Hand-over after the visit to the line builder

They sell labelling equipment from a catalogue to small and mid-sized bottlers. An operator there lifts film label reels into the labeller all shift. They want a reel-loading cell: a six-axis collaborative arm on a wheeled cart that fetches reels and hands them over. The arm will be sold in other cells too, so plan for 400 a year.

**Reels.** Ø545 mm, 50 mm wide, core bore 152 mm, 9.6 kg. At least ten in stock, of mixed labels. Part-used reels come back at Ø500 mm or more. The cell must know which label it holds and how much is left. Each reel must arrive with its loose label end held ready.

**Arm.** Payload 25 kg, tool included. Tool face to ISO 9409-1-50-4-M6. Hand-over is with the reel flat, 1.3 m above the floor, up to 750 mm behind the cart's back.

**People.** No fence. It may press on a person with no more than 150 N. It must not drop a reel if air or mains fail.

**Place.** The cart, with all that hangs on it, fits a bay 1.3 m wide and 1.1 m deep, and docks with its back to the labeller. The labeller's two jaws stand 1,040 mm apart, and each closes on a 41 mm round post. During setting up, before anything is bolted to the floor, the arm must not tip the cart. The whole cell without reels stays under 800 kg, for the goods lift.

**Supplies.** 230 V single phase, 500 W on average, and air at 6 bar. The hall is damp, so the arm must keep out splashes.

**Cost.** Works cost of 48,000 euros a cell, controller included. Their customers refit lines themselves, so any joint must be serviceable on site.

**Design reasoning**

**What hangs on the flange**

A reel weighs 9.6 kg. With about 3 kg to carry it and a tool of 4 kg, the arm lifts 17 kg of its 25. The harder cases are the full 25 kg at full stretch, the cart's balance, and people within reach.

**A carrier under every reel**

An expanding mandrel could grip the bare core. It would need no carriers, but it holds by friction and air, and nothing keeps the label's end. So each reel lives on a carrier: a Ø151 hub in the 152 core, a Ø460 aluminium plate, and a tail bar that pinches the label's end under a spring strip. A ball-lock changer takes the carrier from above. The piston's straight flank backs the balls, so it stays locked without air.

Carriers stack at 140 mm. A tail bar with its pins stands about 280 mm high, so each carrier is keyed 120° on from the one below. The next bar at the same angle is 420 mm up.

One stack would mean lifting off up to nine reels to reach the lowest. Two racks hold seven and five. A separate post takes the reel being measured.

**How long an arm**

The upper arm is 950 mm and the forearm 750 mm. With 180 mm from J5 to the flange and a 185 mm wrist offset, reach is √(1,880² + 185²) = 1,889 mm. The left rack stands 1,560 mm from J1, and its lowest carrier is reached with the elbow still bent by 19°. The upper arm runs 300 mm to one side, so the forearm can swing past it.

**Torque, joint by joint**

With 25 kg at the flange and the arm level:

- J2: 25 × 9.81 × 1.88 = 461 N m. The links add about 550 N m by estimate. That makes roughly 1,010 against 1,080 lasting and 1,530 peak. J1's output bearing sees the same moment as tilt, and allows 1,127.
- J3: 25 × 9.81 × 0.93 = 228 N m, and about 90 for the links, against 480.
- J4: the load stands at most √(185² + 180²) = 258 mm off its axis, so 63 N m against 165.
- J5: 25 × 9.81 × 0.18 = 44 N m against 87.
- J6 gives 38 N m. It turns a load centred under it.

J4's torque alone would allow the next smaller reducer. Its bearing also carries the forearm's bending, about 260 N m, and the smaller one allows 258. So J4 gets size 32, with 580.

A loaded carrier held on edge would ask about 80 N m of J5. Reels therefore travel flat.

**One cartridge in five sizes**

Every joint has the same build: a hollow strain wave reducer, a frameless motor, a spring-applied brake and a board with two channels. J1 and J2 share the largest. The motors give 9 N m × 160 = 1,440 N m there before losses. Their 200 V windings suit amplifiers on rectified 230 V.

To limit contact to 150 N, the arm must feel it. Motor current would have to show that through the friction of a 160:1 reducer. A spoked steel torque sensor between reducer and next link reads the output itself. At full reach 150 N puts 282 N m on J2, a quarter of its lasting torque.

**Castings, mouldings and plate**

The five links and the base are A356, sand cast on cores and milled. Permanent moulds for hollow links up to 1.2 m long would weigh on the cost aim at 400 a year. The upper arm's waist is Ø146 with an 8 mm wall: under J2's brake, 1,600 N m / 113,500 mm³ = 14 MPa. That leaves out fatigue and the ends cut open under the covers; until those are worked out, use without heat treatment isn't shown. The links' walls are 6 to 8 mm.

Each link opens at a slanted plane under a moulded ABS cover on a foam gasket, the upper arm at both ends. The covers draw without slides. Carrier hubs, at 13 a cell or up to 5,200 a year, are moulded in glass-filled nylon. Stands and cart are sawn tube and laser-cut plate, which need no tooling.

**Keeping the cart on its feet**

The case that sizes the cart is J2 braking with the arm level and stretched backward: the brake's 10 N m × 160 = 1,600 N m. The rear feet stand 290 mm behind the cart's middle. Behind them the same lugs carry the docking pins. The 25.4 mm floor plate helps, but not enough. Two slabs of 28 kg lie 325 mm in front of the middle, and add 56 × 9.81 × 0.615 = 338 N m. The total is about 1,750 N m; without the slabs it would be some 1,410, and the cart could tip.

The welded frame holds ±3 mm, so panel holes are drilled from a jig after welding. The panels float on M5 screws in 7 mm holes, and the top skin's tabs stand 2 mm clear on shims.

**Knowing the reel, and giving up its end**

A code reader in the tool reads the reel's outer turn. On the post, a rodless cylinder of 160 mm stroke runs a feeler against the rim. It reads radii down to 385 − 160 = 225 mm, so Ø450.

For the label's end, the wrist turns level and a gripper goes over the tail bar's two pins. A fork on the labeller is then to strip the bar off by its knob; it isn't in the model yet, and has to be agreed with the line builder.

**Cables and hoses**

Motor and bus cables run through the hollow joints. Each joint has its own length of harness, gripped at the tube's front, with couplers behind the covers. The bus and gauge leads wind like clock springs, so no board's plug takes twist. Two 4 mm hoses and the reader's cable run outside in a conduit, with a bight behind the forearm for J6. The unlocking air passes two valves in series, one to each safety channel.

**Assembly and service**

Cartridges are built, set and wired on the bench. The cart is welded, drilled and coated, gets its castors, controller and top skin, and the base is bolted down. Each cartridge then goes into its casting from the joint face, and the next link is screwed to the sensor from inside. J4's goes into the forearm on the bench, and the two are screwed on from inside the elbow; the tool flange is screwed on from its face. Couplers, covers, conduit, the cart's panels and the tool follow. The cart is docked and levelled, and the stands are set down.

For service a cover gives access to the couplers and link screws. J1's board is reached through a Ø190 hole in the arm plate.

**Check against the brief**

- Payload 25 kg: not shown yet, and to be tested. With its centre at the flange face, J2 has only about 6% in hand on estimated link masses, which must first be worked out from the model.
- Hand-over 750 mm behind the cart at 1.3 m: met; the straight arm would reach about 1,220 mm.
- Ten reels: met, with twelve on the racks.
- Part reels from Ø500: met, down to Ø450. Smaller ones can't be measured.
- Label known, label end held: provided for; reading and stripping are to be tested.
- ISO tool face: met, with four M6 on a 50 mm circle, a 31.5 mm pilot and a 6 mm dowel hole.
- 150 N on a person: to be tested. J2 can drive the flange at 80°/s × 1.88 m = 2.6 m/s, so the speed that keeps an impact within 150 N has to be calculated beforehand.
- No dropped reel: the changer locks without air and every joint has a brake; to be tested.
- Bay 1.3 × 1.1 m: met, at about 1.18 × 0.94 m with feet, spare tail bars and plugs.
- Docking: met, with two 41.3 mm pins 1,040 mm apart.
- No tipping: to be tested, first at low speed. With the arm level, 1,750 against 1,600 N m leaves under a tenth on estimated masses. The cart and arm must be weighed before release, and ballast added if they fall short. A hard stop with the arm upright also pushes sideways at J2, 1.4 m up, and may lift the feet. There (1,750 − 1,600) / 1.4 = 107 N uses up what is in hand, so the controller's safety processor holds the arm to 250 mm/s, the trade's speed for setting up, until the fitter confirms on the pendant that the feet are bolted down. Stops from that speed are to be tested with the arm level and upright, and setting up will take longer.
- Under 800 kg: met, at an estimated 705 kg, of which the cart's pieces make up 420.
- 230 V: met, with a 230 V controller of 2 kVA. 500 W is the budget, to be summed over a working cycle and tested.
- Air at 6 bar: met; changer and gauge cylinder work at 6, and the valves allow 8.
- Splashes: lip seals and gaskets are there; to be tested. The base's socket plate sits metal to metal for earthing. With only the hood over it that joint would stay open, so a 1.5 mm bead of sealant round the plate's edge closes it without parting the metal; it has to be renewed whenever the plate comes off.
- Service on site: provided for.
- 400 a year: the processes suit it.
- 48,000 euros: not costed; the parts are to be priced before release. Sand castings and untooled steelwork serve it.

Two more points stay open. The Ø14 cover bosses are thicker than the walls round them, so the foundry needs risers or chills there, and the first castings should be sectioned. The joints have no hard stops, so only the controller's zones keep the arm off cart and stands and within the conduit's slack. They are set in each cell at 250 mm/s, before that limit is lifted. I must ask the line builder whether zones alone will do; if not, the joints need stops.

design.py (build123d, millimetres) builds the pieces and their assembly, and ends with product, the parts list, where each made piece names the folder of its shop programs. Its other words: bodies: what moves as one, the first standing still; joins: how the copies of a body hold; joints: a tree, each at 0 in the pose drawn; stops: copies that meet at the end of a range; couples: gears, screws, belts and cables; followers: pushed along until they touch; cables: drawn only; order: each copy with the way it comes from, and how far; show: about six seconds of the product at work; yearly: how many are made in a year; spec: the ratings, loads, sizes and flows of such a product; drives: what moves each axis; tools: tool points with their payload; unit: two parts of one bought reducer or screw. Part 1 of 5:

FILE: design.py
"""Reel-loading cell: a six-axis collaborative arm of 25 kg payload on its cart, with tool, reel carriers and stands."""
import math
from collections import defaultdict
from dataclasses import dataclass
from functools import cache

from build123d import *


# ---------------------------------------------------------------- axes and pose
DECK = 1030  # top of the cart's frame
FOOT_SINK = 0.5  # the milled seat of the arm's foot
J2_HEIGHT, UPPER_ARM, FOREARM, WRIST_OFFSET, FLANGE_REACH = 370, 950, 750, 185, 180
ARM_SIDE = 300  # the upper arm's centre line, beside the forearm's plane
SWING, LEAN, DIP, TOOL_TURN = -118, 46.5, 65, 90  # J1 from +x, upper arm from upright, forearm below level, J6

# Reducer seats, J1's from the foot, each other from the nearest corner of the arm
J1_SEAT, J2_SEAT, J3_SEAT, J4_SEAT, J5_SEAT, J6_SEAT = 195, 140, 114, 136, 84, 120
GAP = 1  # between two links

# ---------------------------------------------------------------- skin: rows of (along the axis, radius)
DRUM_R, DRUM_TOP, DRUM_EDGE, DRUM_ROUND, DRUM_SKIRT = 122, 119, 84, 22, 193
SHOULDER_BARREL = ((0, 116), (J2_SEAT, 116))
UPPER_ARM_ROWS = ((0, 119), (120, 104), (260, 85), (480, 73), (700, 75), (850, 86), (UPPER_ARM, 94))
UPPER_ARM_BARRELS = ((0, 117), (ARM_SIDE - J2_SEAT - GAP, 116)), ((0, 92), (J3_SEAT, 92))
ELBOW_ROWS = ((0, 92), (60, 88), (J4_SEAT - GAP, 80))
ELBOW_BARREL = ((0, 90.5), (ARM_SIDE - J3_SEAT - GAP, 92))
FOREARM_ROWS = ((0, 76), (90, 68), (270, 63), (420, 68), (563, 77))
FOREARM_BARREL = ((0, 74), (45, 71), (J5_SEAT, 66))
WRIST_ROWS = ((0, 72), (50, 66), (98, 56))
WRIST_BARREL = ((0, 70), (45, 68), (WRIST_OFFSET - J5_SEAT - GAP, 66))
WALLS = {"shoulder": 8, "upper arm": 8, "elbow": 7, "forearm": 6, "wrist": 6}
NECKS = {"forearm": (148, FOREARM_ROWS[-1][0], FOREARM - J4_SEAT), "wrist": (102, WRIST_ROWS[-1][0], J6_SEAT)}  # under the bands: diameter, from, to
SPIGOT, LEAD_IN, SLIP, PILOT_PLAY = 3, 0.5, 0.04, 0.12  # the sensor's pilot, chamfers, play in turned and in milled seats
SLOT_TRAVEL = 1  # a dowel beside a pilot or another dowel stands in a radial slot, so much longer than wide

COVER_WALL, MOULD_DRAFT, RIM_EASE, FLANK_DRAFT = 3, 0.6, 0.3, 1
GASKET, GASKET_FREE, COVER_STOP = 1, 1.5, 7.5  # foam, squeezed by a third when the collars round the screws land on the casting
COVER_SEAT, COVER_BOSS, COVER_POCKET, RIM_BOSS_DEPTH = 4, 14, 8.5, 16
LIGHT_WIDE, LIGHT_END, LIGHT_OVER = 24, -8, 60  # the strip on the shoulder ends just above J2; its window is drafted from so far over the rim

FOOT_D, FOOT_H, WAIST_D, BASE_BLACK, BASE_NECK_D, BASE_WALL = 280, 28, 218, 125, 214, 9
BASE_MOUTH = 210
FOOT_PCD, FOOT_SCALLOP, FOOT_BOLT_Z, FOOT_DOWEL = 248, 26, 22, 10
FOOT_SLOT = (-FOOT_PCD / 2, FOOT_DOWEL + 0.02, 14)  # for the second dowel: its place on x, wide, deep
FOOT_DATUM = (137, 20)  # the milled flat on the foot's rim: from the axis, and its height
SOCKET_PAD, SOCKET_WIDE, SOCKET_HIGH = 150, 110, 90  # the base's connector face
SOCKET_WINDOW, SOCKET_Z, SOCKET_SCREWS, SOCKET_PLATE, SOCKET_BEAD = (66, 70), 48, (83, 32), 3.04, 1.5
POWER_CUT, POWER_AT, POWER_OUTLET, BUS_SOCKET_D, BUS_AT = (60, 35), -16, 69, 16, 22  # a size 10 B heavy-duty connector and an M16 socket, from the plate's middle
BANDS = {"base": (BASE_NECK_D, 226, 244, 51), "forearm": (NECKS["forearm"][0], 154, 160, 50.8), "wrist": (NECKS["wrist"][0], 109, 111, 21.8)}  # its neck, the narrow and the wide end, height
BAND_WALL, BAND_PLAY, BAND_RIB, BAND_RIBS = 2.5, 0.3, 2, 12
FLANGE_D = 106
ISO_PCD, ISO_PILOT, ISO_BOSS, ISO_PIN, ISO_THREAD = 50, 31.5, 63, 6, 12  # ISO 9409-1-50-4-M6
FLANGE_PORT_Z, FLANGE_PORTS = 37, (180, 90)  # teach button and tool socket, above the J6 seat
PORT_THREAD, PORT_FACE, PORT_R = 12, 19, FLANGE_D / 2 - 1  # M12 x 1, each in a spot face
STRAP_WIDE, STRAP_THICK, CONDUIT_D, BUCKLE_ANGLE = 22, 3, 24, 170

# ---------------------------------------------------------------- tool, carriers, stands
COLUMN_D, COLUMN_BORE, COLUMN_LONG, COLUMN_WEB, COLUMN_STEP, COLUMN_PCD = 88, 64, 141, 16, 13, 76
COLUMN_FLAT, COLUMN_PORT = 40, (270, 84, 12)  # the gripper's seat, from the axis; the way out for the reader's cable: angle round the tool, depth, diameter
SHELL_D, SHELL_FLAT, SHELL_CORNER, SHELL_EDGE, SHELL_WALL, SHELL_TOP, SHELL_RIM = 142, 61, 20, 6, 3, 10, 177
SHELL_PORTS, SHELL_PORT_Z, SHELL_PORT_D, SHELL_LANE, READER_OUTLET = (152, 140, 164), 28, 7, 57, 300  # angles of two hoses and the lock sensors' cable; their radius inside; angle of the hole in the top
SKIRT_HIGH, SKIRT_LIP, SKIRT_COLLAR, SKIRT_TONGUE, SKIRT_END = 7, (2.5, 10, 0.2), 100, 70, 196  # the lip's wall, height and play
CAP_ANGLE, CAP_Z, CAP_D, CAP_OUT, CAP_RIM, CAP_WALL, CAP_SUNK = 270, 105, 64, 72, 14, 2.5, 4
DISC_D, DISC_Z, DISC_BACK, DISC_THICK, DISC_WALL, DISC_RIBS, DISC_SCREWS = 112, 124, 62, 12, 3, 24, 58
DISC_HUB, LENS_D, DISC_GROOVE = (36, 24, 12), 14, 2.2  # the cone round the lens: its root, its tip, its height
READER_STEM, READER_NECK, READER_LIGHT = 16, 22, 100
GRIPPER_ANGLE, GRIPPER_Z, GRIPPER_D, GRIPPER_FACE, GRIPPER_OUT, GRIPPER_CONE = 90, 72, 80, 58, 86, 12
GRIPPER_SOCKET, GRIPPER_PILOT, GRIPPER_SCREWS, GRIPPER_GRIP, PLUNGER = (16.5, 34), (12, 4), 40, 17, (8, 16, 4.5, 1.5)  # a plunger's thread, length, ball and stroke
MANIFOLD, MANIFOLD_LONG, MANIFOLD_OUT, MANIFOLD_PORTS, MANIFOLD_SCREWS, MANIFOLD_PLATE = 19.05, 56, 78, 32, 14, 3.04
PORT_DEEP, FLOW_CONTROL, HOSE_FITTING, AIR_GAUGE = 5, (10, 38, 24), (10, 16), (32, 14)  # M5 ports; diameter and length of what is screwed in, and the reach of a needle's knob
CHANGER_D, MASTER_H, COUPLING_H, LOCK_STROKE = 88, 40, 24, 5
BALL_D, BALL_R, BALL_Z, BALL_TRAVEL, BALLS = 8, 20.5, 12, 1.7, 6  # locked: from the axis and from the master's face
GUIDE_PINS, GUIDE_R = ((90, 8), (270, 6)), 35  # angle and diameter: unequal, so that a carrier fits one way only
FLANGE_SLOT, MASTER_SLOT = (ISO_PCD / 2, ISO_PIN + 0.02, 6.5), (-COLUMN_PCD / 2, 4.02, 6.5)  # in the column's ends, for the dowels of flange and changer: place on x, wide, deep
COUPLING_FLAT, COUPLING_BLOCK, RACE_D, RACE_HOLES = 40, (52, 40, 22), 58, (54, 8)  # its flats, from the axis; the block on one: reach, wide, high; the steel race and its holes
SEAT_D, SEAT_FLAT, SEAT_ANGLE, BACKING = 60, 28, 60, (50, 96, 4.76)  # the coupling's flatted spigot in the crown, and the steel ring under it
HUB_D, HUB_BORE, HUB_FOOT, HUB_FOOT_D, HUB_SLEEVE, HUB_H = 151, 145, 4, 190, 62, 200
CROWN_D, CROWN_BORE, CROWN_TOP, HUB_PILLAR, HUB_PCD, COUPLING_PCD = 139, 133.6, 4, 26, 172, 76
STACK_PITCH, HUB_WALL, HUB_RIB_D, HUB_RIB, HUB_RIBS = 140, 3, 144.4, (12, 36, 47), 12  # a rib's width, its guiding length and its whole length
WINDOW_WIDE, WINDOW_FAR, WINDOW_TOP, WINDOW_ROOT, WINDOW_DRAFT = 49, 57, 134, 30, 1  # a window seen square on, the far side of one beside a pillar; where the draft starts, from the axis
HUB_SLIDES = {"+X": 0, "+Y": 90, "-X": 180, "-Y": 270}
KEY_WIDE, KEY_HIGH, KEY_STEP = 8, 12, 120  # each carrier is keyed a third of a turn on from the one below, clear of its tail bar
PLATE_D, PLATE_THICK, PLATE_ARM, TAIL_R = 460, 6.35, 40, 304
PLATE_HOLES = (6, 100, 320)  # count, diameter, circle
REEL_BORE, REEL_CORE, REEL_WIDE, REEL_FULL, REEL_PART = 152, 164, 50, 545, 472
TAIL_BAR, TAIL_TOE, TAIL_BLOCK, TAIL_EYE = (19, 9.53, 218), (20, 7), (32, 21, 8), 9  # wide, thick, tall; the toe's reach and height; the block under the head: reach, depth, chamfer; its hole
TAIL_HEAD, TAIL_WAIST, TAIL_HOOK = (-12.5, 42, 18, 20), (47, 14), (58.3, 4, 21, 8)  # from, to, wide, high; from, wide; from, thick, wide, how far it hangs
TAIL_PINS, TAIL_SCREW, TAIL_PIN, TAIL_GROOVE, TAIL_KNOB = (11, 37), -4, (16, 33), (13, 24), (28, 13, 10)  # a pin's diameter and height, those of its groove; the knob's diameter, length and stem
TAIL_ROOF, TAIL_PLAY, TAIL_STUD, TAIL_THREAD, TAIL_PEGS, PEG_D, PEG_LONG = 3.5, 0.2, 5, 10, (-2, 14), 5, 20
JAW, JAW_THICK, JAW_FOOT, JAW_SCREWS, JAW_EDGE, JAW_BITE, WEB = (11.5, 123), 0.51, 9, (14, 70, 126), 4, 4, 0.3  # the spring strip that pinches so much of the label's end, and that end as drawn
HUNG_AT, HUNG_LEAN = (-410, -350, -320), 5  # spare tail bars on the cart's outer rail
STAND_DISC, STAND_THICK, STAND_RING_D = 560, 9.53, 156
POST_D, RACK_D, STAND_WALL, POST_TOP, RACK_TOP = 76.2, 139.7, 3, 766, 174
POST_COLLARS, COLLAR_D, POST_TABLE_D = (245, 432, 587), 138, 500
POST_DECK, POST_SHELF, POST_HEADING, SHELF_HEADING, TABLE_RELIEF = (630, 740, 90), (265, 64, (150, 200)), 103, 109, 16  # the plates on the post; holes in its table for a carrier's screw heads
POST_ARM = ((0, 58), (300, 82), (600, 40))  # along the side arm, and half its width
DECK_MIDDLE, DECK_BITE = (120, -130), 300  # from the post's axis; the deck's edge keeps so far from the left rack's
DECK_LEGS, LEG_D, LEG_FOOT, LEG_THREAD = ((-135, 180), (375, 180), (375, -440), (-135, -230)), 28.575, 70, 45
RACK_FOOT_Z, RACK_FEET_R, RACK_FEET = 55, 262, (30, 150, 270)
STEMS, ANCHOR, FOOT_NUT = {"Levelling foot": 225, "Stand leveller": 100}, (34, 13), 14.8  # M16 stems; each pad's hole for an M12 floor anchor, from the stem
POST_RODS, ROD_D, COLLAR_PCD = ((76, -22), (246, -20), (246, 20)), 12.7, 116  # the collars' bolt slots
# The reel gauge on the side arm; places are along that arm from the post's axis
SPACER, VALVE_DECK, VALVE_DECK_AT, VALVE_DECK_SCREWS = (12, 22), (124, 130, 4.76), 128, (50, 112)
CYLINDER, CYLINDER_AT, CYLINDER_FEET, CYLINDER_FOOT = (340, 50, 36), 195, (295, 400), (24, 132, 5, 112)  # a foot's length, span, thickness and screws
CYLINDER_PORTS, CYLINDER_BLOCK = (207, 231), (24, 10, 38)  # the block that they stand on: wide, high, and their place across
CARRIAGE, CARRIAGE_AT, CARRIAGE_SCREWS, CARRIAGE_TONGUE, GAUGE_STROKE = (124, 56, 16), 448, (84, 38), (100, 10, 8), 160
POST_UPRIGHT, UPRIGHT_LEAN, FEELER_Z = 64, 20, 784
POST_BRACKET, FEELER_AT, FEELER_SLOTS = (150, 110), 385, ((435, 485), 70, 20)  # the feeler plate, its front edge; its slots' radii, length and width
STAND_VENT, STAND_PLAY, STAND_NIB = 30, 1.6, 3  # the plates' holes take the tube's tolerance; four nibs centre them, and are eased with a stroke of the grinder on a full tube
NOSE_BORE, NOSE_TIP, NOSE_KEY_Z, NOSES = 118, 128, 5, {"Rack nose": (44, 60), "Post nose": (10, 16)}  # where a nose starts to taper, and its height
LEFT_RACK, FRONT_RACK = (-700, -1395), (595, -1410)  # the farthest carrier is reached with the elbow still bent by 19 degrees
LEFT_HEADING, FRONT_HEADING = 260, 280  # of each rack's key

# ---------------------------------------------------------------- cart
CART_W, CART_D, CART_SHIFT, FLOOR_Z = 840, 880, 20, 150  # the arm stands CART_SHIFT behind the middle
SKIN, TUBE, TUBE_WALL, TUBE_ROUND, SLAB = 1.9, 50.8, 6.35, 10, 25.4
POST_X, POST_Y, POST_FOOT = CART_W / 2 - SKIN - TUBE / 2, CART_D / 2 - SKIN - TUBE / 2, FLOOR_Z + SLAB
FOOT_SEAT_D, CLAMP_HOLES = 2 * SOCKET_PAD + 30, (460, 360)
ARM_PLATE, CABLE_HOLE, CABLE_HOLE_AT = (620, 400), 70, (-232, 120)
SERVICE_HOLE = 190  # J1's board and plugs are reached through it, from inside the cart
PANEL_SCREW_Z, BRACKET_SCREW_Z = (920, 600, 250), (1010, 985)
RAIL_SCREW_Z, RAIL_SCREWS, TAB_AT, TAB_WIDE, TAB_DEEP = DECK - TUBE / 2, (-300, -215, 0, 215, 300), 215, 100, 56
CORNER_TAB, EDGE_SLOTS, DECK_BUFFERS = (56, 66, 14), (5, 170, 110, 6), ((60, -410), (70, 190))  # wide, deep, round; count, pitch, long, wide; from the arm's axis
# The welded frame holds +-3 overall, and its M5 holes are drilled from a jig after welding. Every sheet stands clear of it and floats on its screws
TAB_PLAY, SHIM, PANEL_PLAY, NOTCH_PLAY, PANEL_HOLE = 2, 20, 2, 3, 7
SILL, SILL_SCREWS, FOOT_BOSS = (38.1, 6.35, 740), (-340, 0, 340), (17, 44)  # the bar behind each side panel's lowest screws; the boss on each lug
LUG_OUT, LUG_SPANS, LUG_Y, FOOT_X = 135, ((-425, -275), (225, CART_D / 2 - SKIN)), (-350, 290), 510
DOCK_PIN, DOCK_PIN_AT, LATCH, LATCH_SCREWS = (41.275, 62), (520, 412), (84, 74, 6.35), 20  # where the labeller takes hold of the cart
BALLAST, BALLAST_Y = (700, 200), -325  # two slabs that balance the arm when it reaches backward
CASTOR_AT, CASTOR_HOLES, CASTOR_WHEEL, CASTOR_TRAIL = (350, 340), (80, 60), 125, 40
CONTROLLER, CONTROLLER_AT, CONTROLLER_HOLES = (410, 280, 370), (60, 0), (380, 304)
VALVES, EARTH_AT = {"Lock valve": (-260, -150), "Unlock valve": (-260, -195)}, (260, 215)  # on the floor plate
STOP_AT, MAINS_AT, BOND_AT, AIR_AT, LINK_AT = (-200, 860), (200, 700), (100, 700), (268, 300), (-200, 700)  # on the back panel
GLAND_AT, BUTTONS_AT, PENDANT_GLAND = (330, 860), ((290, 930), (220, 930), (150, 930)), (150, 720)  # on the left panel, at the racks' end
GAUGE_GLAND, GAUGE_AIR = (200, 330), (155, 330)  # on the left panel
PENDANT, HOLDER_AT, HOLDER, HOLDER_SCREWS = (270, 190, 40), (-60, 760), (200, 130, 50), (140, 100)  # the holder's floor; its width, back and lip
BRACKET_THICK, BRACKET_FLANGE, BRACKET_OUT, BRACKET_LOW, BRACKET_HIGH = 6.35, 48, 152, 972, 1130
HANDLE, HANDLE_WALL, HANDLE_ROUND, HANDLES_AT = 25.4, 1.5, 3, ((57, 1098), (135, 1092))  # out from the side, height
HOOD_SHEET, HOOD_SIDE, HOOD_NOSE, HOOD_NOSE_R = 1.52, 100, -315, 45  # both long walls pass the arm's axis at HOOD_SIDE
HOOD_H, HOOD_KNEE, HOOD_SLOPE, HOOD_NOTCH = 122, -150, 14, 117  # its top is level round the base, and falls from the knee to the nose
HOOD_END = ((103, 0), (103, 27), (78, 48), (65, 72), (61, 100))  # the walls' ends follow the base's flare: along the wall, and up
HOOD_CORNER_R, CONDUIT_HOLE, HOOD_THREAD, HOOD_LUG, HOOD_LUGS = 55, (-238, 142), 14, (24, 24, 3.04), ((1, 14), (2, -16), (2, -100))  # each lug's wall, and its place from the corner
LAMP_X, LAMP_Z, LAMP_BACK, LAMP_BRACKET = -505, 1003, 30, 4.76
LAMP_ELBOW, LAMP_PLUG, LAMP_PLUG_HEADING = Pos(0, 0, -38) * Rot(0, 110, 0), 32, 70  # the angled plug under the lamp, and its length

# Metric screws: pitch, clearance hole, head, hexagon socket (ISO 4762)
PITCH = {3: 0.5, 4: 0.7, 5: 0.8, 6: 1, 8: 1.25, 10: 1.5, 12: 1.75, 16: 2}
CLEAR = {3: 3.4, 4: 4.5, 5: 5.5, 6: 6.6, 8: 9, 10: 11, 12: 13.5}
HEAD = {3: 5.5, 4: 7, 5: 8.5, 6: 10, 8: 13, 10: 16, 12: 18}
SOCKET = {3: 2.5, 4: 3, 5: 4, 6: 5, 8: 6, 10: 8, 12: 10}
LENGTHS = (6, 8, 10, 12, 16, 20, 25, 30, 35, 40, 45, 50, 55, 60, 65, 70, 80, 90, 100)

STANDOFF, BOARD_THICK, READ_HEAD, RING_GAP = 12, 1.6, (5, 7, 2), 0.4
MOTOR_RING, OUTPUT_RING, RING_SCREW, RING_PLAY = 7, 5, 2.5, 1  # an encoder ring slides so far either way: it is set on a feeler gauge and locked by its screw
WAVE_HIGH, WAVE_FREE, SNAP_EDGE = 2, 4, 1.5  # the spring behind the rotor's floating bearing; the shaft's rim behind its snap ring
BRAKE_SPIGOT, BUSH_WALL, BUSH_LIP, GRIP_THICK, GRIP_SUNK = 1.5, 1.2, 2.5, 8, 8  # the brake's pilot; the bush and the grip at the cable tube's ends
FLANGE_SCREWS, INPUT_SCREWS, SPOKES = 12, 6, 6
TIE_ANGLE, STANDOFF_ANGLE = 30, 60  # first of three each
HEAD_ANGLES = (90, 180)  # read heads under and on the board
# The screw that each plug stands by, how far along the rim from it, and how far inward
BOARD_PLUGS = {"brake": (60, -11, 0), "gauges": (60, 13, -1.5), "light": (180, 11, 0), "bus in": (300, -14, 0), "bus out": (300, 14, 0), "flange": (300, 10, -0.5)}
BUS_PEGS = 13.3  # Micro-Fit 3.0, 8 poles
# The flat harness through the joints: each cable's diameter and its lane
MOTOR_CABLES = {1: (6, 25), 2: (6, -14), 3: (6, 12.5), 4: (5, -8), 5: (4, 7), 6: (4, 2.5)}
BUS_CABLE, FLANGE_CABLE, THIN_CABLE, LEAD, HOSE = (5, -2.5), (4, 0), 1.6, 1.2, 4
BUS_COUPLER, FLANGE_COUPLER, COUPLER_CLAMP = (9, 13, 25), (9, 4, 11), 6  # in-line plugs with their sockets; the cable clamp at each end
PLATE_STANDOFF, PLATE_RING, PLATE_SPOKE = 25, 8, 7  # the cable plate behind each board
TIE, TIE_NOTCH, TIES_AT = (2.5, 1), 1, (8, 16)  # a cable tie's strap, its notch in the plate, and how far before a coil's end each of a pair stands


def standard(length):
    """The longest stock screw that is no longer."""
    return max(n for n in LENGTHS if n <= length)


@dataclass(frozen=True)
class Drive:
    """One size of joint cartridge. z = 0 is the reducer's seat, +z the output"""
    size: int
    ratio: int
    od: float  # reducer: flange, its thickness, screw circle and screw
    flange: float
    pcd: float
    screw: int
    body: float  # body, its depth below the seat, output face above it, free bore
    depth: float
    out_z: float
    bore: float
    out_d: float  # output face, its screw circle, screws
    out_pcd: float
    out_screw: int
    count: int
    in_d: float  # input end, its length, screw circle and screw
    stub: float
    in_pcd: float
    in_screw: int
    stator: float  # motor: outside, stack, end windings, rim, air gap diameter, rotor bore
    stack: float
    turns: float
    rim: float
    gap_d: float
    rotor: float
    bearing: tuple  # bore, outside, width
    shaft_bore: float
    tube_bearing: tuple  # between rotor shaft and cable tube
    tie_pcd: float
    tie_screw: int
    brake: float  # its length
    lead: tuple  # the motor lead's hole and its radius
    plug: tuple
    sensor: tuple  # hub, inside of the rim, outside, thickness
    spoke: float
    link_pcd: float
    link_screw: int
    link_flange: float
    dowel: int
    tube: tuple  # diameter, wall
    seal: tuple  # bore, outside, width, height above the seat
    seat_ring: float  # thickness of the casting behind the seat
    brake_watts: int
    torques: tuple  # N m: motor lasting, motor peak, brake, joint lasting, joint peak
    grams: tuple  # reducer housing, output, input; stator, rotor; brake
    wave: tuple  # spring behind the rotor's bearing: thickness, waves, newtons
    snap: tuple  # ring behind the tube's bearing: thickness, its groove's width
    coil: tuple  # radius and least turns of the slack that keeps a cable under 360 degrees of twist a metre

    in_z = property(lambda d: -d.depth - d.stub)
    stack_z = property(lambda d: d.in_z - 3)
    wall_z = property(lambda d: d.stack_z - d.stack - math.ceil(d.turns + 3))
    bearing_z = property(lambda d: d.wall_z - d.bearing[2])
    case_z = property(lambda d: d.bearing_z - WAVE_HIGH - BRAKE_SPIGOT)
    wave_bore = property(lambda d: d.bearing[1] - 0.4 - 0.4 * (d.bearing[1] - d.bearing[0]))
    case_d = property(lambda d: d.body - 0.5)
    brake_z = property(lambda d: d.case_z - d.brake)
    board_z = property(lambda d: d.brake_z - STANDOFF)
    track_z = property(lambda d: d.board_z + READ_HEAD[2] + RING_GAP)
    shaft_z = property(lambda d: d.track_z + RING_PLAY)
    snap_d = property(lambda d: d.tube_bearing[1] + 0.8 * d.snap[0])
    tube_bearing_z = property(lambda d: d.shaft_z + SNAP_EDGE + d.snap[1])
    ring_z = property(lambda d: d.board_z - BOARD_THICK - READ_HEAD[2] - RING_GAP)
    tube_z = property(lambda d: d.ring_z - OUTPUT_RING - RING_PLAY)
    top = property(lambda d: d.out_z + d.sensor[3])
    web = property(lambda d: d.in_screw + 1)
    flat = property(lambda d: d.bearing[0] / 2 - 1)
    slot = property(lambda d: (d.sensor[1] - d.sensor[0]) / 2)
    tube_bore = property(lambda d: d.tube[0] - 2 * d.tube[1])
    ring_bore = property(lambda d: d.tube_bearing[0] - 1.5)
    gauge_angle = property(lambda d: 360 / d.count * (d.count // 4))  # the gauges' lead runs between two screw heads
    gauge_r = property(lambda d: d.tube_bore / 2 - 2.5)
    socket_d = property(lambda d: d.od + 2)
    link_bore = property(lambda d: d.sensor[1] - 4)
    link_face = property(lambda d: d.link_pcd + HEAD[d.link_screw] + 3)
    flange_screw = property(lambda d: min(n for n in LENGTHS if n >= d.flange + 1.75 * d.screw))
    flange_thread = property(lambda d: d.flange_screw - d.flange + 2)
    tie_length = property(lambda d: standard(-d.brake_z - d.depth + 2.6 * d.tie_screw))
    head_r = property(lambda d: (d.bearing[0] / 2 + 1.5, d.ring_bore / 2 + 5))
    board_d = property(lambda d: d.body - 2)
    board_bore = property(lambda d: d.tube_bearing[0] + 2)
    board_pcd = property(lambda d: d.board_d - 9)
    board_notch = property(lambda d: (d.lead[1] - d.plug[0] / 2 - 1, d.plug[1] + 8))
    plug_r = property(lambda d: d.board_d / 2 - 9.5)


D50 = Drive(50, 160, 214, 18, 198, 8, 178, 48, 36, 60, 150, 108, 10, 12, 80, 9, 70, 4, 150, 25, 7.5, 3, 116, 98, (90, 115, 13), 78, (50, 80, 10), 164, 5, 22.5, (8, 65), (14, 16, 38),
            (128, 147, 182, 20), 7, 165, 10, 16, 8, (50.8, 2.8), (214, 222, 7, 3), 26, 16, (9, 25, 10, 1080, 1530), (10200, 3100, 1200, 1590, 600, 2700),
            (0.6, 6, 160), (2, 2.15), (45, 1))
D40 = Drive(40, 160, 170, 14, 156, 6, 140, 40, 30, 43, 118, 84, 8, 10, 64, 8, 52, 4, 115, 25, 6.5, 2.8, 87, 72, (70, 90, 10), 60, (40, 62, 12), 128, 5, 18.5, (7, 50), (11, 14, 32),
            (100, 116, 144, 16), 6, 130, 8, 14, 6, (41.275, 3), (170, 176, 6, 3), 20, 12, (4.3, 12, 5, 480, 800), (5240, 1540, 660, 920, 370, 1400),
            (0.6, 5, 130), (1.5, 1.6), (36, 2.1))
D32 = Drive(32, 100, 142, 11, 130, 5, 115, 32, 25, 36, 97, 68, 6, 8, 54, 7, 45, 4, 100, 15, 6, 2.5, 76, 62, (60, 78, 10), 53, (30, 55, 9), 107.5, 4, 16.5, (6, 43.5), (10, 12, 32),
            (80, 93, 120, 15), 4, 106, 6, 10, 6, (31.75, 3.2), (142, 148, 5, 3), 18, 10, (2.4, 6.7, 3, 165, 330), (3060, 900, 400, 500, 180, 800),
            (0.5, 5, 105), (1.5, 1.6), (30, 1.6))
D25 = Drive(25, 100, 112, 9, 102, 4, 90, 27, 21, 27, 76, 52, 5, 8, 42, 6, 34, 3, 76, 14, 5, 1.8, 61, 52, (50, 62, 6), 40, (25, 42, 9), 83, 4, 14.5, (4, 34.1), (7, 10, 26),
            (63, 73, 94, 12), 4, 84, 5, 9, 4, (25.4, 2.4), (112, 118, 4, 3), 15, 7, (1.25, 3.5, 2, 87, 200), (1430, 420, 200, 230, 80, 400),
            (0.6, 4, 70), (1.5, 1.6), (23, 2.1))
D20 = Drive(20, 100, 92, 8, 84, 3, 74, 25, 19, 21, 62, 41, 4, 8, 34, 6, 27.5, 3, 62, 10, 4.5, 1.6, 50, 42, (40, 50, 6), 33.5, (17, 35, 8), 68, 3, 12.5, (3, 27.7), (7, 10, 26),
            (49, 59, 77, 10), 3, 68, 4, 23, 4, (17.462, 2.2), (92, 98, 4, 3), 13, 5, (0.55, 1.5, 0.8, 38, 100), (940, 280, 120, 130, 50, 230),
            (0.5, 4, 65), (1.2, 1.3), (17, 4.1))
DRIVES = (D50, D40, D32, D25, D20)


@dataclass(frozen=True)
class Lid:
    """The slanted plane that parts a cover from its casting; its y points to the ball's tip."""
    link: str
    slope: float  # from the limb's axis
    offset: float  # from the ball's centre
    pairs: tuple  # screws, mirrored about the middle
    z: float = 0

    @property
    def plane(self):
        way = -1 if self.z else 1
        normal = Vector(0, math.cos(math.radians(self.slope)), -way * math.sin(math.radians(self.slope)))
        return Plane(Vector(0, 0, self.z) + normal * self.offset, x_dir=(way, 0, 0), z_dir=normal)

    @property
    def screws(self):
        return sorted({(side * u, v) for u, v in self.pairs for side in (1, -1)})


SHOULDER_LID = Lid("shoulder", 45, 0, ((62, -134), (112, -24), (62, 122)))
LOWER_LID = Lid("upper arm", 21, 22, ((0, -185), (94, -80), (86, 66)))
UPPER_LID = Lid("upper arm", 26, 11, ((0, -146), (82, -20), (58, 60)), UPPER_ARM)
ELBOW_LID = Lid("elbow", 45, 2, ((56, -78), (56, 84)))
FOREARM_LID = Lid("forearm", 31, 0, ((0, -116), (63, -40), (51, 47)))
WRIST_LID = Lid("wrist", 45, 3, ((48, -48), (46, 50)))
LIDS = (SHOULDER_LID, LOWER_LID, UPPER_LID, ELBOW_LID, FOREARM_LID, WRIST_LID)


@dataclass(frozen=True, eq=False)
class Axle:
    """One axis. A casting holds its cartridge on a seat; another is bolted to the torque sensor, in a socket that starts at its mouth."""
    drive: Drive
    holder: str
    seat: Location
    carried: str
    mount: Location
    mouth: float = GAP


# In each casting z runs along the limb and the barrel points to -y. J4 faces backward, so that its screws are reached through the elbow's cover.
AXLES = {1: Axle(D50, "base", Pos(0, 0, J1_SEAT), "shoulder", Pos(0, 0, J2_HEIGHT - J1_SEAT) * Rot(180, 0, 0), J2_HEIGHT - J1_SEAT - DRUM_SKIRT),
         2: Axle(D50, "shoulder", Pos(0, -J2_SEAT, 0) * Rot(90, 0, 0), "upper arm", Pos(0, J2_SEAT - ARM_SIDE, 0) * Rot(-90, 0, 0)),
         3: Axle(D40, "upper arm", Pos(0, -J3_SEAT, UPPER_ARM) * Rot(90, 0, 0), "elbow", Pos(0, J3_SEAT - ARM_SIDE, 0) * Rot(-90, 0, 0)),
         4: Axle(D32, "forearm", Pos(0, 0, FOREARM - J4_SEAT), "elbow", Pos(0, 0, J4_SEAT) * Rot(180, 0, 0)),
         5: Axle(D25, "forearm", Pos(0, -J5_SEAT, 0) * Rot(90, 0, 0), "wrist", Pos(0, J5_SEAT - WRIST_OFFSET, 0) * Rot(-90, 0, 0)),
         6: Axle(D20, "wrist", Pos(0, 0, J6_SEAT), "flange", Pos(0, 0, 0))}
BACKWARD = 4

UP = (Align.CENTER, Align.CENTER, Align.MIN)
DOWN = (Align.CENTER, Align.CENTER, Align.MAX)
CUT = Mode.SUBTRACT


# ---------------------------------------------------------------- features
def circle(pcd, count, first=None):
    """Points on a bolt circle, half a step off the x axis unless told otherwise."""
    first = 180 / count if first is None else first
    return [(pcd / 2 * math.cos(a), pcd / 2 * math.sin(a)) for a in (math.radians(first + 360 * k / count) for k in range(count))]


def grid(x, y):
    return [(i * x / 2, j * y / 2) for i in (-1, 1) for j in (-1, 1)]


def turned(*outline):
    """A solid of revolution from (diameter, z) corners."""
    with BuildPart() as part:
        with BuildSketch(Plane.XZ):
            with BuildLine():
                Polyline(*[(d / 2, z) for d, z in outline], close=True)
            make_face()
        revolve(axis=Axis.Z)
    return part.part


def ring(bore, d, low, high):
    return turned((bore, low), (d, low), (d, high), (bore, high))


def flared(d, length):
    """A size on a drafted wall, so far along the mould's pull."""
    return d + 2 * length * math.tan(math.radians(MOULD_DRAFT))


def rods(points, d, low, high):
    """Drilled holes, or bosses, along z."""
    return [Pos(x, y, 0) * rod for rod in [ring(0, d, low, high)] for x, y in points]


def dowel_slot(x, wide, deep):
    """A slot along x, from z = 0 up: its dowel sets the angle only."""
    with BuildPart() as slot:
        with BuildSketch():
            with Locations((x, 0)):
                SlotCenterToCenter(SLOT_TRAVEL, wide)
        extrude(amount=deep)
    return slot.part


def tapped(points, m, z, depth, way=-1):
    """Blind tapped holes from the face at z: the thread, and two pitches of core hole beyond it."""
    core, end = m - PITCH[m], z + way * depth
    hole = turned((0, z), (m, z), (m, end), (core, end), (core, end + way * 2 * PITCH[m]), (0, end + way * 2 * PITCH[m]))
    return [Pos(x, y, 0) * hole for x, y in points]


def radial(angle, z):
    """A frame on the axis at height z whose z points outward."""
    return Rot(0, 0, angle) * Pos(0, 0, z) * Rot(0, 90, 0)


def moved(place, solids):
    return [place * s for s in solids]


# ---------------------------------------------------------------- the arm's skin
def limb(rows, wall=0, both=False):
    """A waisted tube along z that ends in a ball at the origin, or at both ends."""
    points = [(r - wall, z) for z, r in rows]
    (r0, z0), (r1, z1) = points[0], points[-1]
    with BuildPart() as part:
        with BuildSketch(Plane.XZ):
            with BuildLine():
                CenterArc((0, z0), r0, -90, 90)
                if len(points) > 2:
                    Spline(*points, tangents=[(0, 1), (0, 1) if both else (r1 - points[-2][0], z1 - points[-2][1])])
                else:
                    Line(*points)
                if both:
                    CenterArc((0, z1), r1, 0, 90)
                    Line((0, z1 + r1), (0, z0 - r0))
                else:
                    Polyline(points[-1], (0, z1), (0, z0 - r0))
            make_face()
        revolve(axis=Axis.Z)
    return part.part


def drum(wall=0):
    """The shoulder's upright body, with its shallow dome."""
    edge = (DRUM_R - wall, wall - DRUM_EDGE)
    with BuildPart() as part:
        with BuildSketch(Plane.XZ) as outline:
            with BuildLine():
                Polyline((0, wall - DRUM_TOP), (0, DRUM_SKIRT), (DRUM_R - wall, DRUM_SKIRT), edge)
                TangentArc((0, wall - DRUM_TOP), edge, tangent=(1, 0))
            make_face()
            fillet(outline.vertices().sort_by_distance((*edge, 0))[0], DRUM_ROUND - wall)
        revolve(axis=Axis.Z)
    return part.part


@cache
def skin(link, wall=0):
    """A link's outer body, or the room inside a wall: the limb, with its barrels blended in."""
    rows, barrels = {"shoulder": (None, [(0, SHOULDER_BARREL, 14)]),
                     "upper arm": (UPPER_ARM_ROWS, [(0, UPPER_ARM_BARRELS[0], 30), (UPPER_ARM, UPPER_ARM_BARRELS[1], 16)]),
                     "elbow": (ELBOW_ROWS, [(0, ELBOW_BARREL, 12)]),
                     "forearm": (FOREARM_ROWS, [(0, FOREARM_BARREL, 8)]),
                     "wrist": (WRIST_ROWS, [(0, WRIST_BARREL, 10)])}[link]
    with BuildPart() as body:
        add(limb(rows, wall, len(barrels) > 1) if rows else drum(wall), rotation=(0, 0, 90))
        for z, barrel, blend in barrels:
            add(Pos(0, 0, z) * Rot(90, 0, 0) * Rot(0, 0, 90 if z else -90) * limb(barrel, wall))
            fillet(body.edges(Select.NEW), blend + wall)
    return body.part


def radius_at(link, z):
    """The limb's radius, clear of its barrels."""
    return max(p.Y for p, _ in skin(link).solid().find_intersection_points(Axis((0, 0, z), (0, 1, 0))))


def seats(link):
    return [axle for axle in AXLES.values() if axle.holder == link]


def mounts(link):
    return [axle for axle in AXLES.values() if axle.carried == link]


def mount_outline(axle):
    """The machined socket that takes the seal, the reducer's front and the torque sensor: (diameter, z) from the mouth in."""
    d, mouth = axle.drive, axle.mouth
    seal, shoulder, pilot, step = d.seal[1], d.seal[3] + d.seal[2], d.sensor[2] + PILOT_PLAY, d.top - SPIGOT
    return [(seal + 2 * LEAD_IN, mouth), (seal, mouth + LEAD_IN), (seal, shoulder), (d.socket_d, shoulder), (d.socket_d, step), (pilot + 2 * LEAD_IN, step), (pilot, step + LEAD_IN), (pilot, d.top)]


def seat_cuts(axle):
    """The reducer's pilot bore and its tapped circle."""
    d, place = axle.drive, axle.seat
    bore = turned((0, 0), (d.body + PILOT_PLAY + 2 * LEAD_IN, 0), (d.body + PILOT_PLAY, -LEAD_IN), (d.body + PILOT_PLAY, -d.seat_ring - 6), (0, -d.seat_ring - 6))
    return moved(place, [bore, *tapped(circle(d.pcd, FLANGE_SCREWS), d.screw, 0, d.flange_thread)])


def mount_cuts(axle):
    d = axle.drive
    face = d.top + d.link_flange
    cuts = [turned((0, axle.mouth), *mount_outline(axle), (0, d.top))]
    cuts += [ring(0, d.link_bore, d.top, face), ring(0, d.link_face, face, face + 4)]  # the screw heads' face is cut from behind
    cuts += rods(circle(d.link_pcd, d.count), CLEAR[d.link_screw], d.top, face) + rods([(d.link_pcd / 2, 0)], d.dowel + 0.02, d.top, face)
    return moved(axle.mount, cuts)


def bulkheads(link, stock=0):
    """The thick rings behind seats and mounts, as cored; with stock, as the foundry leaves them."""
    rings = []
    for axle in seats(link):
        d = axle.drive
        outer, bore = d.od + 16, d.body - 2 * stock - (0 if stock else 1)
        rings.append(axle.seat * turned((bore, 30), (outer, 30), (outer, -d.seat_ring - (outer - d.od) / 2 - 3), (d.od - 6, -d.seat_ring), (bore, -d.seat_ring)))
    for axle in mounts(link):
        d = axle.drive
        outer, bore, socket, back, floor = d.od + 18, d.link_bore - 2 * stock, d.socket_d - 2 * stock, d.top + d.link_flange + 2, d.top - SPIGOT - stock
        rings.append(axle.mount * turned((socket, -40 - stock), (outer, -40), (outer, back), (bore, back), (bore, floor), (socket, floor)))
    return rings


def blank(link):
    """The link's outside with the necks that its bands cover."""
    with BuildPart() as body:
        add(skin(link))
        if link in NECKS:
            add(ring(0, *NECKS[link]))
    return body.part


def room(link, stock=0):
    """The hollow of a casting."""
    with BuildPart() as hollow:
        add(skin(link, WALLS[link]))
        if link in NECKS:  # the wall swells inward before the step, and keeps its thickness through it
            neck, low, high = NECKS[link]
            bore = neck - 2 * WALLS[link]
            add(ring(0, bore, low, high))
            add(turned((bore, high), (bore, low - 4), (bore + 26, low - 22), (bore + 26, high)), mode=CUT)
        add(bulkheads(link, stock), mode=CUT)
        for lid in (lid for lid in LIDS if lid.link == link):
            boss = turned((0, 3), (COVER_BOSS, 3), (COVER_BOSS, -RIM_BOSS_DEPTH), (COVER_BOSS - 6, -RIM_BOSS_DEPTH - 3), (0, -RIM_BOSS_DEPTH - 3))
            add([lid.plane.location * Pos(u, v, 0) * boss for u, v in lid.screws], mode=CUT)
    return hollow.part


@cache
def make_link(link):
    """A hollow casting with a cartridge seat or a mount at each end, and a rim for each cover."""
    with BuildPart() as part:
        add(blank(link))
        add(room(link), mode=CUT)
        holes = [cut for axle in seats(link) for cut in seat_cuts(axle)] + [cut for axle in mounts(link) for cut in mount_cuts(axle)]
        for lid in (lid for lid in LIDS if lid.link == link):
            split(bisect_by=lid.plane, keep=Keep.BOTTOM)
            holes += moved(lid.plane.location, tapped(lid.screws, 4, 0, 9))
        add(holes, mode=CUT)
    return part.part


def light_slot(play=0):
    """The window of the status light, in its lid's frame: from the crown down the shoulder's back."""
    plane = SHOULDER_LID.plane
    crown, end = (plane.to_local_coords(Vector(p)).Y for p in ((0, 0, -DRUM_TOP), (0, DRUM_R, LIGHT_END)))
    with BuildPart() as slot:
        with BuildSketch(Plane.XY.offset(LIGHT_OVER)):
            with Locations((0, (crown + end) / 2)):
                SlotOverall(crown - end - 2 * play, LIGHT_WIDE - 2 * play, rotation=90)
        extrude(amount=DRUM_R, taper=-MOULD_DRAFT)
    return slot.part


def dome(lid, wall=0):
    """The skin above a lid's plane, in that plane's frame."""
    low = GASKET - wall / 2
    with BuildPart() as cap:
        add(lid.plane.to_local_coords(split(skin(lid.link, wall), lid.plane.offset(low), mode=Mode.PRIVATE)))
        if lid is SHOULDER_LID:  # the drum's flanks overhang the rim, and are eased back to the mould's draft
            rim = cap.faces().filter_by(Plane.XY)[0]
            eased = lambda z: Pos(0, 0, z) * scale(rim, 1 - (RIM_EASE + z * math.tan(math.radians(FLANK_DRAFT))) / DRUM_R, about=(0, 0, low), mode=Mode.PRIVATE)
            loft([eased(0), eased(2 * DRUM_R)], ruled=True, mode=Mode.INTERSECT)
    return cap.part


@cache
def cover_room(lid):
    boss = turned((0, -2), (COVER_BOSS - 1, -2), (flared(COVER_BOSS - 1, 92), 90), (0, 90))
    with BuildPart() as hollow:
        add(dome(lid, COVER_WALL))
        add([Pos(u, v, 0) * Rot(0, 0, math.degrees(math.atan2(v, u)) + 180) * boss for u, v in lid.screws], mode=CUT)
    return hollow.part


@cache
def make_cover(lid):
    seat = GASKET + COVER_SEAT
    pocket = turned((0, 0), (CLEAR[4], 0), (CLEAR[4], seat), (COVER_POCKET, seat), (flared(COVER_POCKET, 100), seat + 100), (0, seat + 100))
    with BuildPart() as cover:
        add(dome(lid))
        add(cover_room(lid), mode=CUT)
        add(rods(lid.screws, COVER_STOP, 0, GASKET))
        add([Pos(u, v, 0) * pocket for u, v in lid.screws], mode=CUT)
        if lid is SHOULDER_LID:
            add(light_slot(), mode=CUT)
    return cover.part


@cache
def make_light_strip():
    with BuildPart() as strip:
        add(light_slot(0.1))
        add(dome(SHOULDER_LID), mode=Mode.INTERSECT)
        add(dome(SHOULDER_LID, COVER_WALL), mode=CUT)
    return strip.part


@cache
def make_gasket(lid):
    """Flat, in its lid's plane: the casting's rim with its screw bosses, as thick as it is before the cover squeezes it."""
    outer, inner = (lid.plane.to_local_coords(section(skin(lid.link, w), lid.plane, mode=Mode.PRIVATE).faces()[0]) for w in (0, WALLS[lid.link]))
    with BuildPart() as gasket:
        with BuildSketch():
            add(outer)
            add(inner, mode=CUT)
            with Locations(lid.screws):
                Circle(COVER_BOSS / 2 + 0.3)
                Circle(COVER_STOP / 2 + 0.35, mode=CUT)
        extrude(amount=GASKET_FREE, dir=(0, 0, 1))
    return gasket.part


def base_blank(draft=0):
    with BuildPart() as body:
        with BuildSketch(Plane.XZ):
            with BuildLine():
                Polyline((FOOT_D / 2 - 0.5, FOOT_H), (FOOT_D / 2, 0), (0, 0), (0, J1_SEAT), (BASE_NECK_D / 2, J1_SEAT), (BASE_NECK_D / 2, BASE_BLACK), (WAIST_D / 2, BASE_BLACK))
                Spline((WAIST_D / 2, BASE_BLACK), (WAIST_D / 2 + 2, 95), (118, 62), (FOOT_D / 2 - 0.5, FOOT_H), tangents=[(0.04, -1), (0.75, -0.66)])
            make_face()
        revolve(axis=Axis.Z)
        with BuildSketch():  # the connector housing
            RectangleRounded(SOCKET_WIDE + 4, SOCKET_PAD + 4, 4, align=(Align.CENTER, Align.MAX))
        pad = extrude(amount=SOCKET_HIGH, taper=1.5, mode=Mode.PRIVATE)
        add(pad if draft else split(pad, Plane.XZ.offset(SOCKET_PAD), Keep.BOTTOM, mode=Mode.PRIVATE))
        scallop = turned((0, FOOT_BOLT_Z + draft), (FOOT_SCALLOP, FOOT_BOLT_Z + draft), (FOOT_SCALLOP + 3.5, BASE_BLACK - 5), (0, BASE_BLACK - 5))
        add([Pos(x, y, 0) * scallop for x, y in circle(FOOT_PCD, 4)], mode=CUT)
    return body.part

def base_room(stock=0):
    d, inside = D50, WAIST_D - 2 * BASE_WALL - 4
    with BuildPart() as hollow:
        add(turned((0, 0), (BASE_MOUTH, 0), (BASE_MOUTH - 2, 30), (inside, 70), (inside, J1_SEAT - d.seat_ring - 20), (d.body - 1, J1_SEAT - d.seat_ring), (0, J1_SEAT - d.seat_ring)))
        add(ring(0, d.body - 2 * stock - 1, J1_SEAT - d.seat_ring, J1_SEAT))
        with BuildSketch(Plane.XZ):
            with Locations((0, SOCKET_Z)):
                RectangleRounded(*SOCKET_WINDOW, 10)
        extrude(amount=SOCKET_PAD - 2 * stock)
    return hollow.part


SOCKET_FACE = Pos(0, -SOCKET_PAD, SOCKET_Z) * Rot(90, 0, 0)
POWER_SCREWS = [(x, y + POWER_AT) for x, y in grid(*SOCKET_SCREWS)]  # through connector and plate
PLATE_SCREWS = [(side * SOCKET_SCREWS[0] / 2, SOCKET_SCREWS[1]) for side in (-1, 1)]


@cache
def make_base():
    with BuildPart() as base:
        add(base_blank())
        add(base_room(), mode=CUT)
        add(seat_cuts(AXLES[1]), mode=CUT)
        add(rods(circle(FOOT_PCD, 4), CLEAR[12], 0, FOOT_BOLT_Z) + rods([(FOOT_PCD / 2, 0)], FOOT_SLOT[1], 0, FOOT_SLOT[2]) + [dowel_slot(*FOOT_SLOT)], mode=CUT)
        add(moved(SOCKET_FACE, tapped(POWER_SCREWS + PLATE_SCREWS, 4, 0, 10)), mode=CUT)
        with Locations((FOOT_DATUM[0], 0, 0)):
            Box(10, FOOT_D, FOOT_DATUM[1], align=(Align.MIN, Align.CENTER, Align.MIN), mode=CUT)
    return base.part


@cache
def make_socket_plate():
    with BuildPart() as plate:
        with BuildSketch():
            RectangleRounded(SOCKET_SCREWS[0] + 20, 2 * SOCKET_SCREWS[1] + 16, 5)
            with Locations(POWER_SCREWS + PLATE_SCREWS):
                Circle(CLEAR[4] / 2, mode=CUT)
            with Locations((0, POWER_AT)):
                RectangleRounded(*POWER_CUT, 2, mode=CUT)
            with Locations((0, BUS_AT)):
                Circle(BUS_SOCKET_D / 2 + 0.2, mode=CUT)
        extrude(amount=SOCKET_PLATE)
    return plate.part


@cache
def make_socket_bead():
    """Sealant round the socket plate's edge: it closes the joint and leaves metal on metal."""
    with BuildPart() as bead:
        with BuildSketch():
            for wide, mode in ((SOCKET_BEAD, Mode.ADD), (0, CUT)):
                RectangleRounded(SOCKET_SCREWS[0] + 20 + 2 * wide, 2 * SOCKET_SCREWS[1] + 16 + 2 * wide, 5 + wide, mode=mode)
        extrude(amount=SOCKET_BEAD)
    return bead.part


@cache
def band_room(link):
    """The seat in a band's narrow end, and the hollow behind it, with ribs that centre the wide end on the neck."""
    neck, narrow, wide, tall = BANDS[link]
    bore, inside = neck + BAND_PLAY, narrow + (wide - narrow) * BAND_WALL / tall - 2 * BAND_WALL
    with BuildPart() as hollow:
        add(turned((0, 0), (bore, 0), (bore, BAND_WALL), (inside, BAND_WALL), (wide - 2 * BAND_WALL, tall), (0, tall)))
        with BuildSketch(Plane.XY.offset(BAND_WALL)):
            with PolarLocations(bore / 2 + 0.1, BAND_RIBS, 180 / BAND_RIBS):
                Rectangle(wide - neck, BAND_RIB, align=(Align.MIN, Align.CENTER))
        extrude(amount=0.75 * tall, taper=MOULD_DRAFT, mode=CUT)
    return hollow.part


@cache
def make_band(link):
    """The green ring on a link's neck; z = 0 is its narrow end."""
    _, narrow, wide, tall = BANDS[link]
    with BuildPart() as band:
        add(turned((0, 0), (narrow, 0), (wide, tall), (0, tall)))
        add(band_room(link), mode=CUT)
    return band.part


def flange_outline():
    """Outside from the tool face back, and inside from the mouth in: (diameter, z) over the J6 seat."""
    face = FLANGE_REACH - J6_SEAT
    outside = [(ISO_BOSS - 1.04, face), (ISO_BOSS - SLIP, face - LEAD_IN), (ISO_BOSS - SLIP, face - 3), (FLANGE_D - 6, face - 3), (FLANGE_D, face - 6), (FLANGE_D, GAP + LEAD_IN), (FLANGE_D - 1, GAP)]
    inside = mount_outline(AXLES[6]) + [(52, D20.top), (52, D20.top + 14)]
    return outside, inside, [(ISO_PILOT + 1, face), (ISO_PILOT, face - LEAD_IN), (ISO_PILOT, face - 6)]


@cache
def make_tool_flange():
    d, face = D20, FLANGE_REACH - J6_SEAT
    outside, inside, pilot = flange_outline()
    with BuildPart() as flange:
        add(turned((0, face - 6), *pilot[::-1], *outside, *inside, (0, inside[-1][1])))
        add(rods(circle(d.link_pcd, d.count), CLEAR[4], d.top, face), mode=CUT)
        add(rods(circle(d.link_pcd, d.count), 7.5, d.top + d.link_flange, face), mode=CUT)
        add(rods([(d.link_pcd / 2, 0)], d.dowel + 0.02, d.top, d.top + 8), mode=CUT)
        add(tapped(circle(ISO_PCD, 4), 6, face, ISO_THREAD) + rods([(ISO_PCD / 2, 0)], ISO_PIN, face - 8, face), mode=CUT)
        for angle in FLANGE_PORTS:
            core, end = PORT_THREAD - 1, PORT_R - 12
            add(radial(angle, FLANGE_PORT_Z) * turned((0, 23), (core, 23), (core, end), (PORT_THREAD, end), (PORT_THREAD, PORT_R), (PORT_FACE, PORT_R), (PORT_FACE, PORT_R + 2), (0, PORT_R + 2)), mode=CUT)
    return flange.part


# ---------------------------------------------------------------- joint cartridge, made pieces
def case_outline(d):
    """Outside and inside from the reducer back, and from the rear the plain bore in which the rotor's bearing floats."""
    seat, rear, bearing = d.stator + 0.05, d.stack_z - d.stack, d.bearing[1] + 0.02
    outside = [(d.case_d - 1, -d.depth), (d.case_d, -d.depth - LEAD_IN), (d.case_d, d.case_z + LEAD_IN), (d.case_d - 1, d.case_z)]
    inside = [(seat + 0.6, -d.depth), (seat, -d.depth - 0.3), (seat, rear), (d.stator - 2 * d.rim + 1, rear), (d.stator - 2 * d.rim + 1, d.wall_z)]
    return outside, inside, [(bearing + 1, d.case_z), (bearing, d.case_z + LEAD_IN), (bearing, d.wall_z)]


@cache
def make_motor_case(d):
    outside, inside, seat = case_outline(d)
    with BuildPart() as case:
        add(turned(*outside, *seat, *inside[::-1]))
        add(rods(circle(d.tie_pcd, 3, TIE_ANGLE), CLEAR[d.tie_screw], d.case_z, -d.depth) + rods([(d.lead[1], 0)], d.lead[0], d.case_z, d.wall_z), mode=CUT)
    return case.part


def shaft_outline(d):
    """Outside and inside from the rear end forward, and the socket for the reducer's input. The tube's bearing slides into the rear end, and out again to bare the input's screws."""
    journal, seat, collar, nose, shoulder = d.bearing[0] - 0.01, d.rotor - 0.03, d.rotor + 4, d.in_z + 4, d.wall_z
    outside = [(journal - 1, d.shaft_z), (journal, d.shaft_z + LEAD_IN), (journal, shoulder), (seat - 0.6, shoulder), (seat, shoulder + 0.3), (seat, d.stack_z + 1), (collar, d.stack_z + 1), (collar, nose - LEAD_IN), (collar - 1, nose)]
    pocket, floor = d.tube_bearing[1] + 0.01, d.tube_bearing_z + d.tube_bearing[2]
    inside = [(pocket + 0.6, d.shaft_z), (pocket, d.shaft_z + 0.3), (pocket, floor), (d.shaft_bore, floor), (d.shaft_bore, d.in_z - d.web), (d.bore, d.in_z - d.web), (d.bore, d.in_z)]
    return outside, inside, [(d.in_d + SLIP + 1, nose), (d.in_d + SLIP, nose - LEAD_IN), (d.in_d + SLIP, d.in_z)]


@cache
def make_rotor_shaft(d):
    outside, inside, socket = shaft_outline(d)
    with BuildPart() as shaft:
        add(turned(*outside, *socket, *inside[::-1]))
        add(ring(0, d.snap_d, d.shaft_z + SNAP_EDGE, d.tube_bearing_z), mode=CUT)  # the snap ring's groove
        add(rods(circle(d.in_pcd, INPUT_SCREWS), CLEAR[d.in_screw], d.in_z - d.web, d.in_z), mode=CUT)
        with Locations((d.flat, 0, d.shaft_z)):  # the flat that drives the brake disc
            Box(4, d.bearing[0], d.case_z - 2 - d.shaft_z, align=(Align.MIN, Align.CENTER, Align.MIN), mode=CUT)
    return shaft.part


def sensor_outline(d):
    """Outside from the spigot up, the top's relief, and the bore from below."""
    hub, rim, od, _ = d.sensor
    spigot, bore, lip = d.in_d - SLIP, d.tube_bearing[0] + 0.02, d.tube_bore
    outside = [(spigot - 1, d.out_z - 2.5), (spigot, d.out_z - 2), (spigot, d.out_z), (hub, d.out_z), (hub, d.out_z + 1), (od - 1, d.out_z + 1), (od, d.out_z + 1.5), (od, d.top - LEAD_IN), (od - 1, d.top)]
    relief = [(rim, d.top), (rim, d.top - 1), (lip + 2, d.top - 1), (lip, d.top - 2)]
    return outside, relief, [(bore + 1, d.out_z - 2.5), (bore, d.out_z - 2), (bore, d.top - 3), (lip, d.top - 3)]


def sensor_slots(d):
    """Middle radius, first angle and sweep of each window between the spokes."""
    r = (d.sensor[0] + d.sensor[1]) / 4
    half = math.degrees((d.spoke + d.slot) / 2 / r)
    return [(r, 360 * k / SPOKES + half, 360 / SPOKES - 2 * half) for k in range(SPOKES)]


@cache
def make_torque_sensor(d):
    """A hub on the reducer and a rim on the next link, tied by slender spokes that shear gauges read."""
    outside, relief, bore = sensor_outline(d)
    with BuildPart() as sensor:
        add(turned(*outside, *relief, *bore[::-1]))
        with BuildSketch(Plane.XY.offset(d.out_z - 1)):
            for r, first, sweep in sensor_slots(d):
                SlotArc(Edge.make_circle(r, start_angle=first, end_angle=first + sweep), d.slot - 0.2)
        extrude(amount=d.sensor[3] + 2, dir=(0, 0, 1), mode=CUT)
        add(rods(circle(d.out_pcd, d.count), CLEAR[d.out_screw], d.out_z, d.top), mode=CUT)
        add(rods(circle(d.link_pcd, d.count), d.link_screw, d.out_z, d.top) + rods([(d.link_pcd / 2, 0)], d.dowel - 0.02, d.out_z, d.top), mode=CUT)
    return sensor.part


def tube_outline(d):
    """The turned ends, each from its tip: plain seats for encoder ring and bearing at the rear, the torque sensor's in front."""
    journal, seat, tip = d.tube_bearing[0] - 0.02, d.ring_bore - 0.02, d.top - 3
    step, shoulder = d.ring_z + RING_PLAY + 0.5, d.tube_bearing_z + d.tube_bearing[2] + 1.5
    rear = [(seat - 0.6, d.tube_z), (seat, d.tube_z + 0.3), (seat, step), (journal, step + 1.5), (journal, shoulder), (d.tube[0], shoulder + 2)]
    return rear, [(journal - 1, tip), (journal, tip - LEAD_IN), (journal, d.out_z - 4), (d.tube[0], d.out_z - 6)]


@cache
def make_cable_tube(d):
    """Stands on the torque sensor's lip and slides in a ball bearing beside its encoder ring, so that tube and sensor draw out forward as one."""
    rear, front = tube_outline(d)
    return turned((d.tube_bore, d.tube_z), *rear, *front[::-1], (d.tube_bore, front[0][1]))


def gripped(d):
    """The cables that pass the first joint of this size."""
    k = min(k for k, axle in AXLES.items() if axle.drive is d)
    return [FLANGE_CABLE] if k == 6 else [BUS_CABLE, *[MOTOR_CABLES[j] for j in range(k + (k != BACKWARD), 7)]]


@cache
def make_cable_grip(d):
    """Strain relief: a slit rubber disc, drawn 0.4 over the tube's bore. It is opened round the cables once they are threaded, and pressed in with them on the bench."""
    radius, lanes = d.tube_bore / 2 + 0.2, gripped(d)
    with BuildPart() as grip:
        with BuildSketch():
            Circle(radius)
            for thick, lane in lanes:
                with Locations((lane, 0)):
                    Circle(thick / 2 - 0.1, mode=CUT)
            with Locations((min(lane for _, lane in lanes), 0)):
                Rectangle(2 * radius, 0.6, align=(Align.MIN, Align.CENTER), mode=CUT)
            with PolarLocations(d.gauge_r, 1, d.gauge_angle):
                Circle(THIN_CABLE / 2 - 0.1, mode=CUT)
                Rectangle(radius, 0.6, align=(Align.MIN, Align.CENTER), mode=CUT)
        extrude(amount=GRIP_THICK)
    return grip.part


def plug_place(d, name):
    screw, along, inward = BOARD_PLUGS[name]
    return Rot(0, 0, screw + round(math.degrees(along / d.plug_r))) * Pos(d.plug_r - inward, 0, 0)


def bus_plugs(d):
    """The bus ends on the last board."""
    return ("bus in",) if d is D20 else ("bus in", "bus out")


@cache
def make_joint_board(d):
    """Encoder, torque sensor and brake electronics in two channels; the plugs stand on +z, away from the brake."""
    with BuildPart() as board:
        with BuildSketch() as outline:
            Circle(d.board_d / 2)
            with Locations((d.board_notch[0] + d.board_d / 2, 0)):  # room for the motor plug and the brake's leads
                RectangleRounded(d.board_d, d.board_notch[1], 2, mode=CUT)
            Circle(d.board_bore / 2, mode=CUT)
            with Locations(circle(d.board_pcd, 3, STANDOFF_ANGLE)):
                Circle(1.6, mode=CUT)
            with Locations([plug_place(d, name) * Pos(0, side * BUS_PEGS / 2, 0) for name in bus_plugs(d) for side in (-1, 1)]):
                Circle(1.2, mode=CUT)  # pegs of the Micro-Fit sockets
        extrude(amount=BOARD_THICK)
    return board.part


def coiled(d):
    """The plugs whose cables pass the tube and end in a coil: the side of the cable plate that it lies on, and the cables that share its ties."""
    plug, cables = {D32: ("bus in", (BUS_CABLE, MOTOR_CABLES[BACKWARD])), D20: ("flange", (FLANGE_CABLE,))}.get(d, ("bus out", (BUS_CABLE,)))
    return {plug: (1, tuple(thick for thick, _ in cables)), "gauges": (-1, (THIN_CABLE,))}


def leaves_coil(d, plug):
    """The angle round the board at which a cable leaves its coil, on the tangent to a plug."""
    return math.degrees(math.atan2(plug.Y, plug.X) - math.acos(d.coil[0] / math.hypot(plug.X, plug.Y)))


def tie_places(d, name):
    end = leaves_coil(d, plug_place(d, name).position)
    return [Rot(0, 0, round(end - math.degrees(before / d.coil[0]))) * Pos(d.coil[0], 0, 0) for before in TIES_AT]


@cache
def make_cable_plate(d):
    """A ring on three spokes that leave the board's plugs free. The coils lie on its two faces, and their fixed ends are tied in its notches."""
    radius, screws = d.coil[0], circle(d.board_pcd, 3, STANDOFF_ANGLE)
    with BuildPart() as plate:
        with BuildSketch():
            Circle(radius + PLATE_RING / 2)
            with PolarLocations(0, 3, STANDOFF_ANGLE):
                Rectangle(d.board_pcd / 2, PLATE_SPOKE, align=(Align.MIN, Align.CENTER))
            with Locations(screws):
                Circle(4.2)
                Circle(CLEAR[3] / 2, mode=CUT)
            Circle(radius - PLATE_RING / 2, mode=CUT)
            with Locations([place * Pos(side * PLATE_RING / 2, 0, 0) for name in coiled(d) for place in tie_places(d, name) for side in (-1, 1)]):
                Rectangle(2 * TIE_NOTCH, TIE[0] + 0.5, mode=CUT)
        extrude(amount=SKIN)
    return plate.part
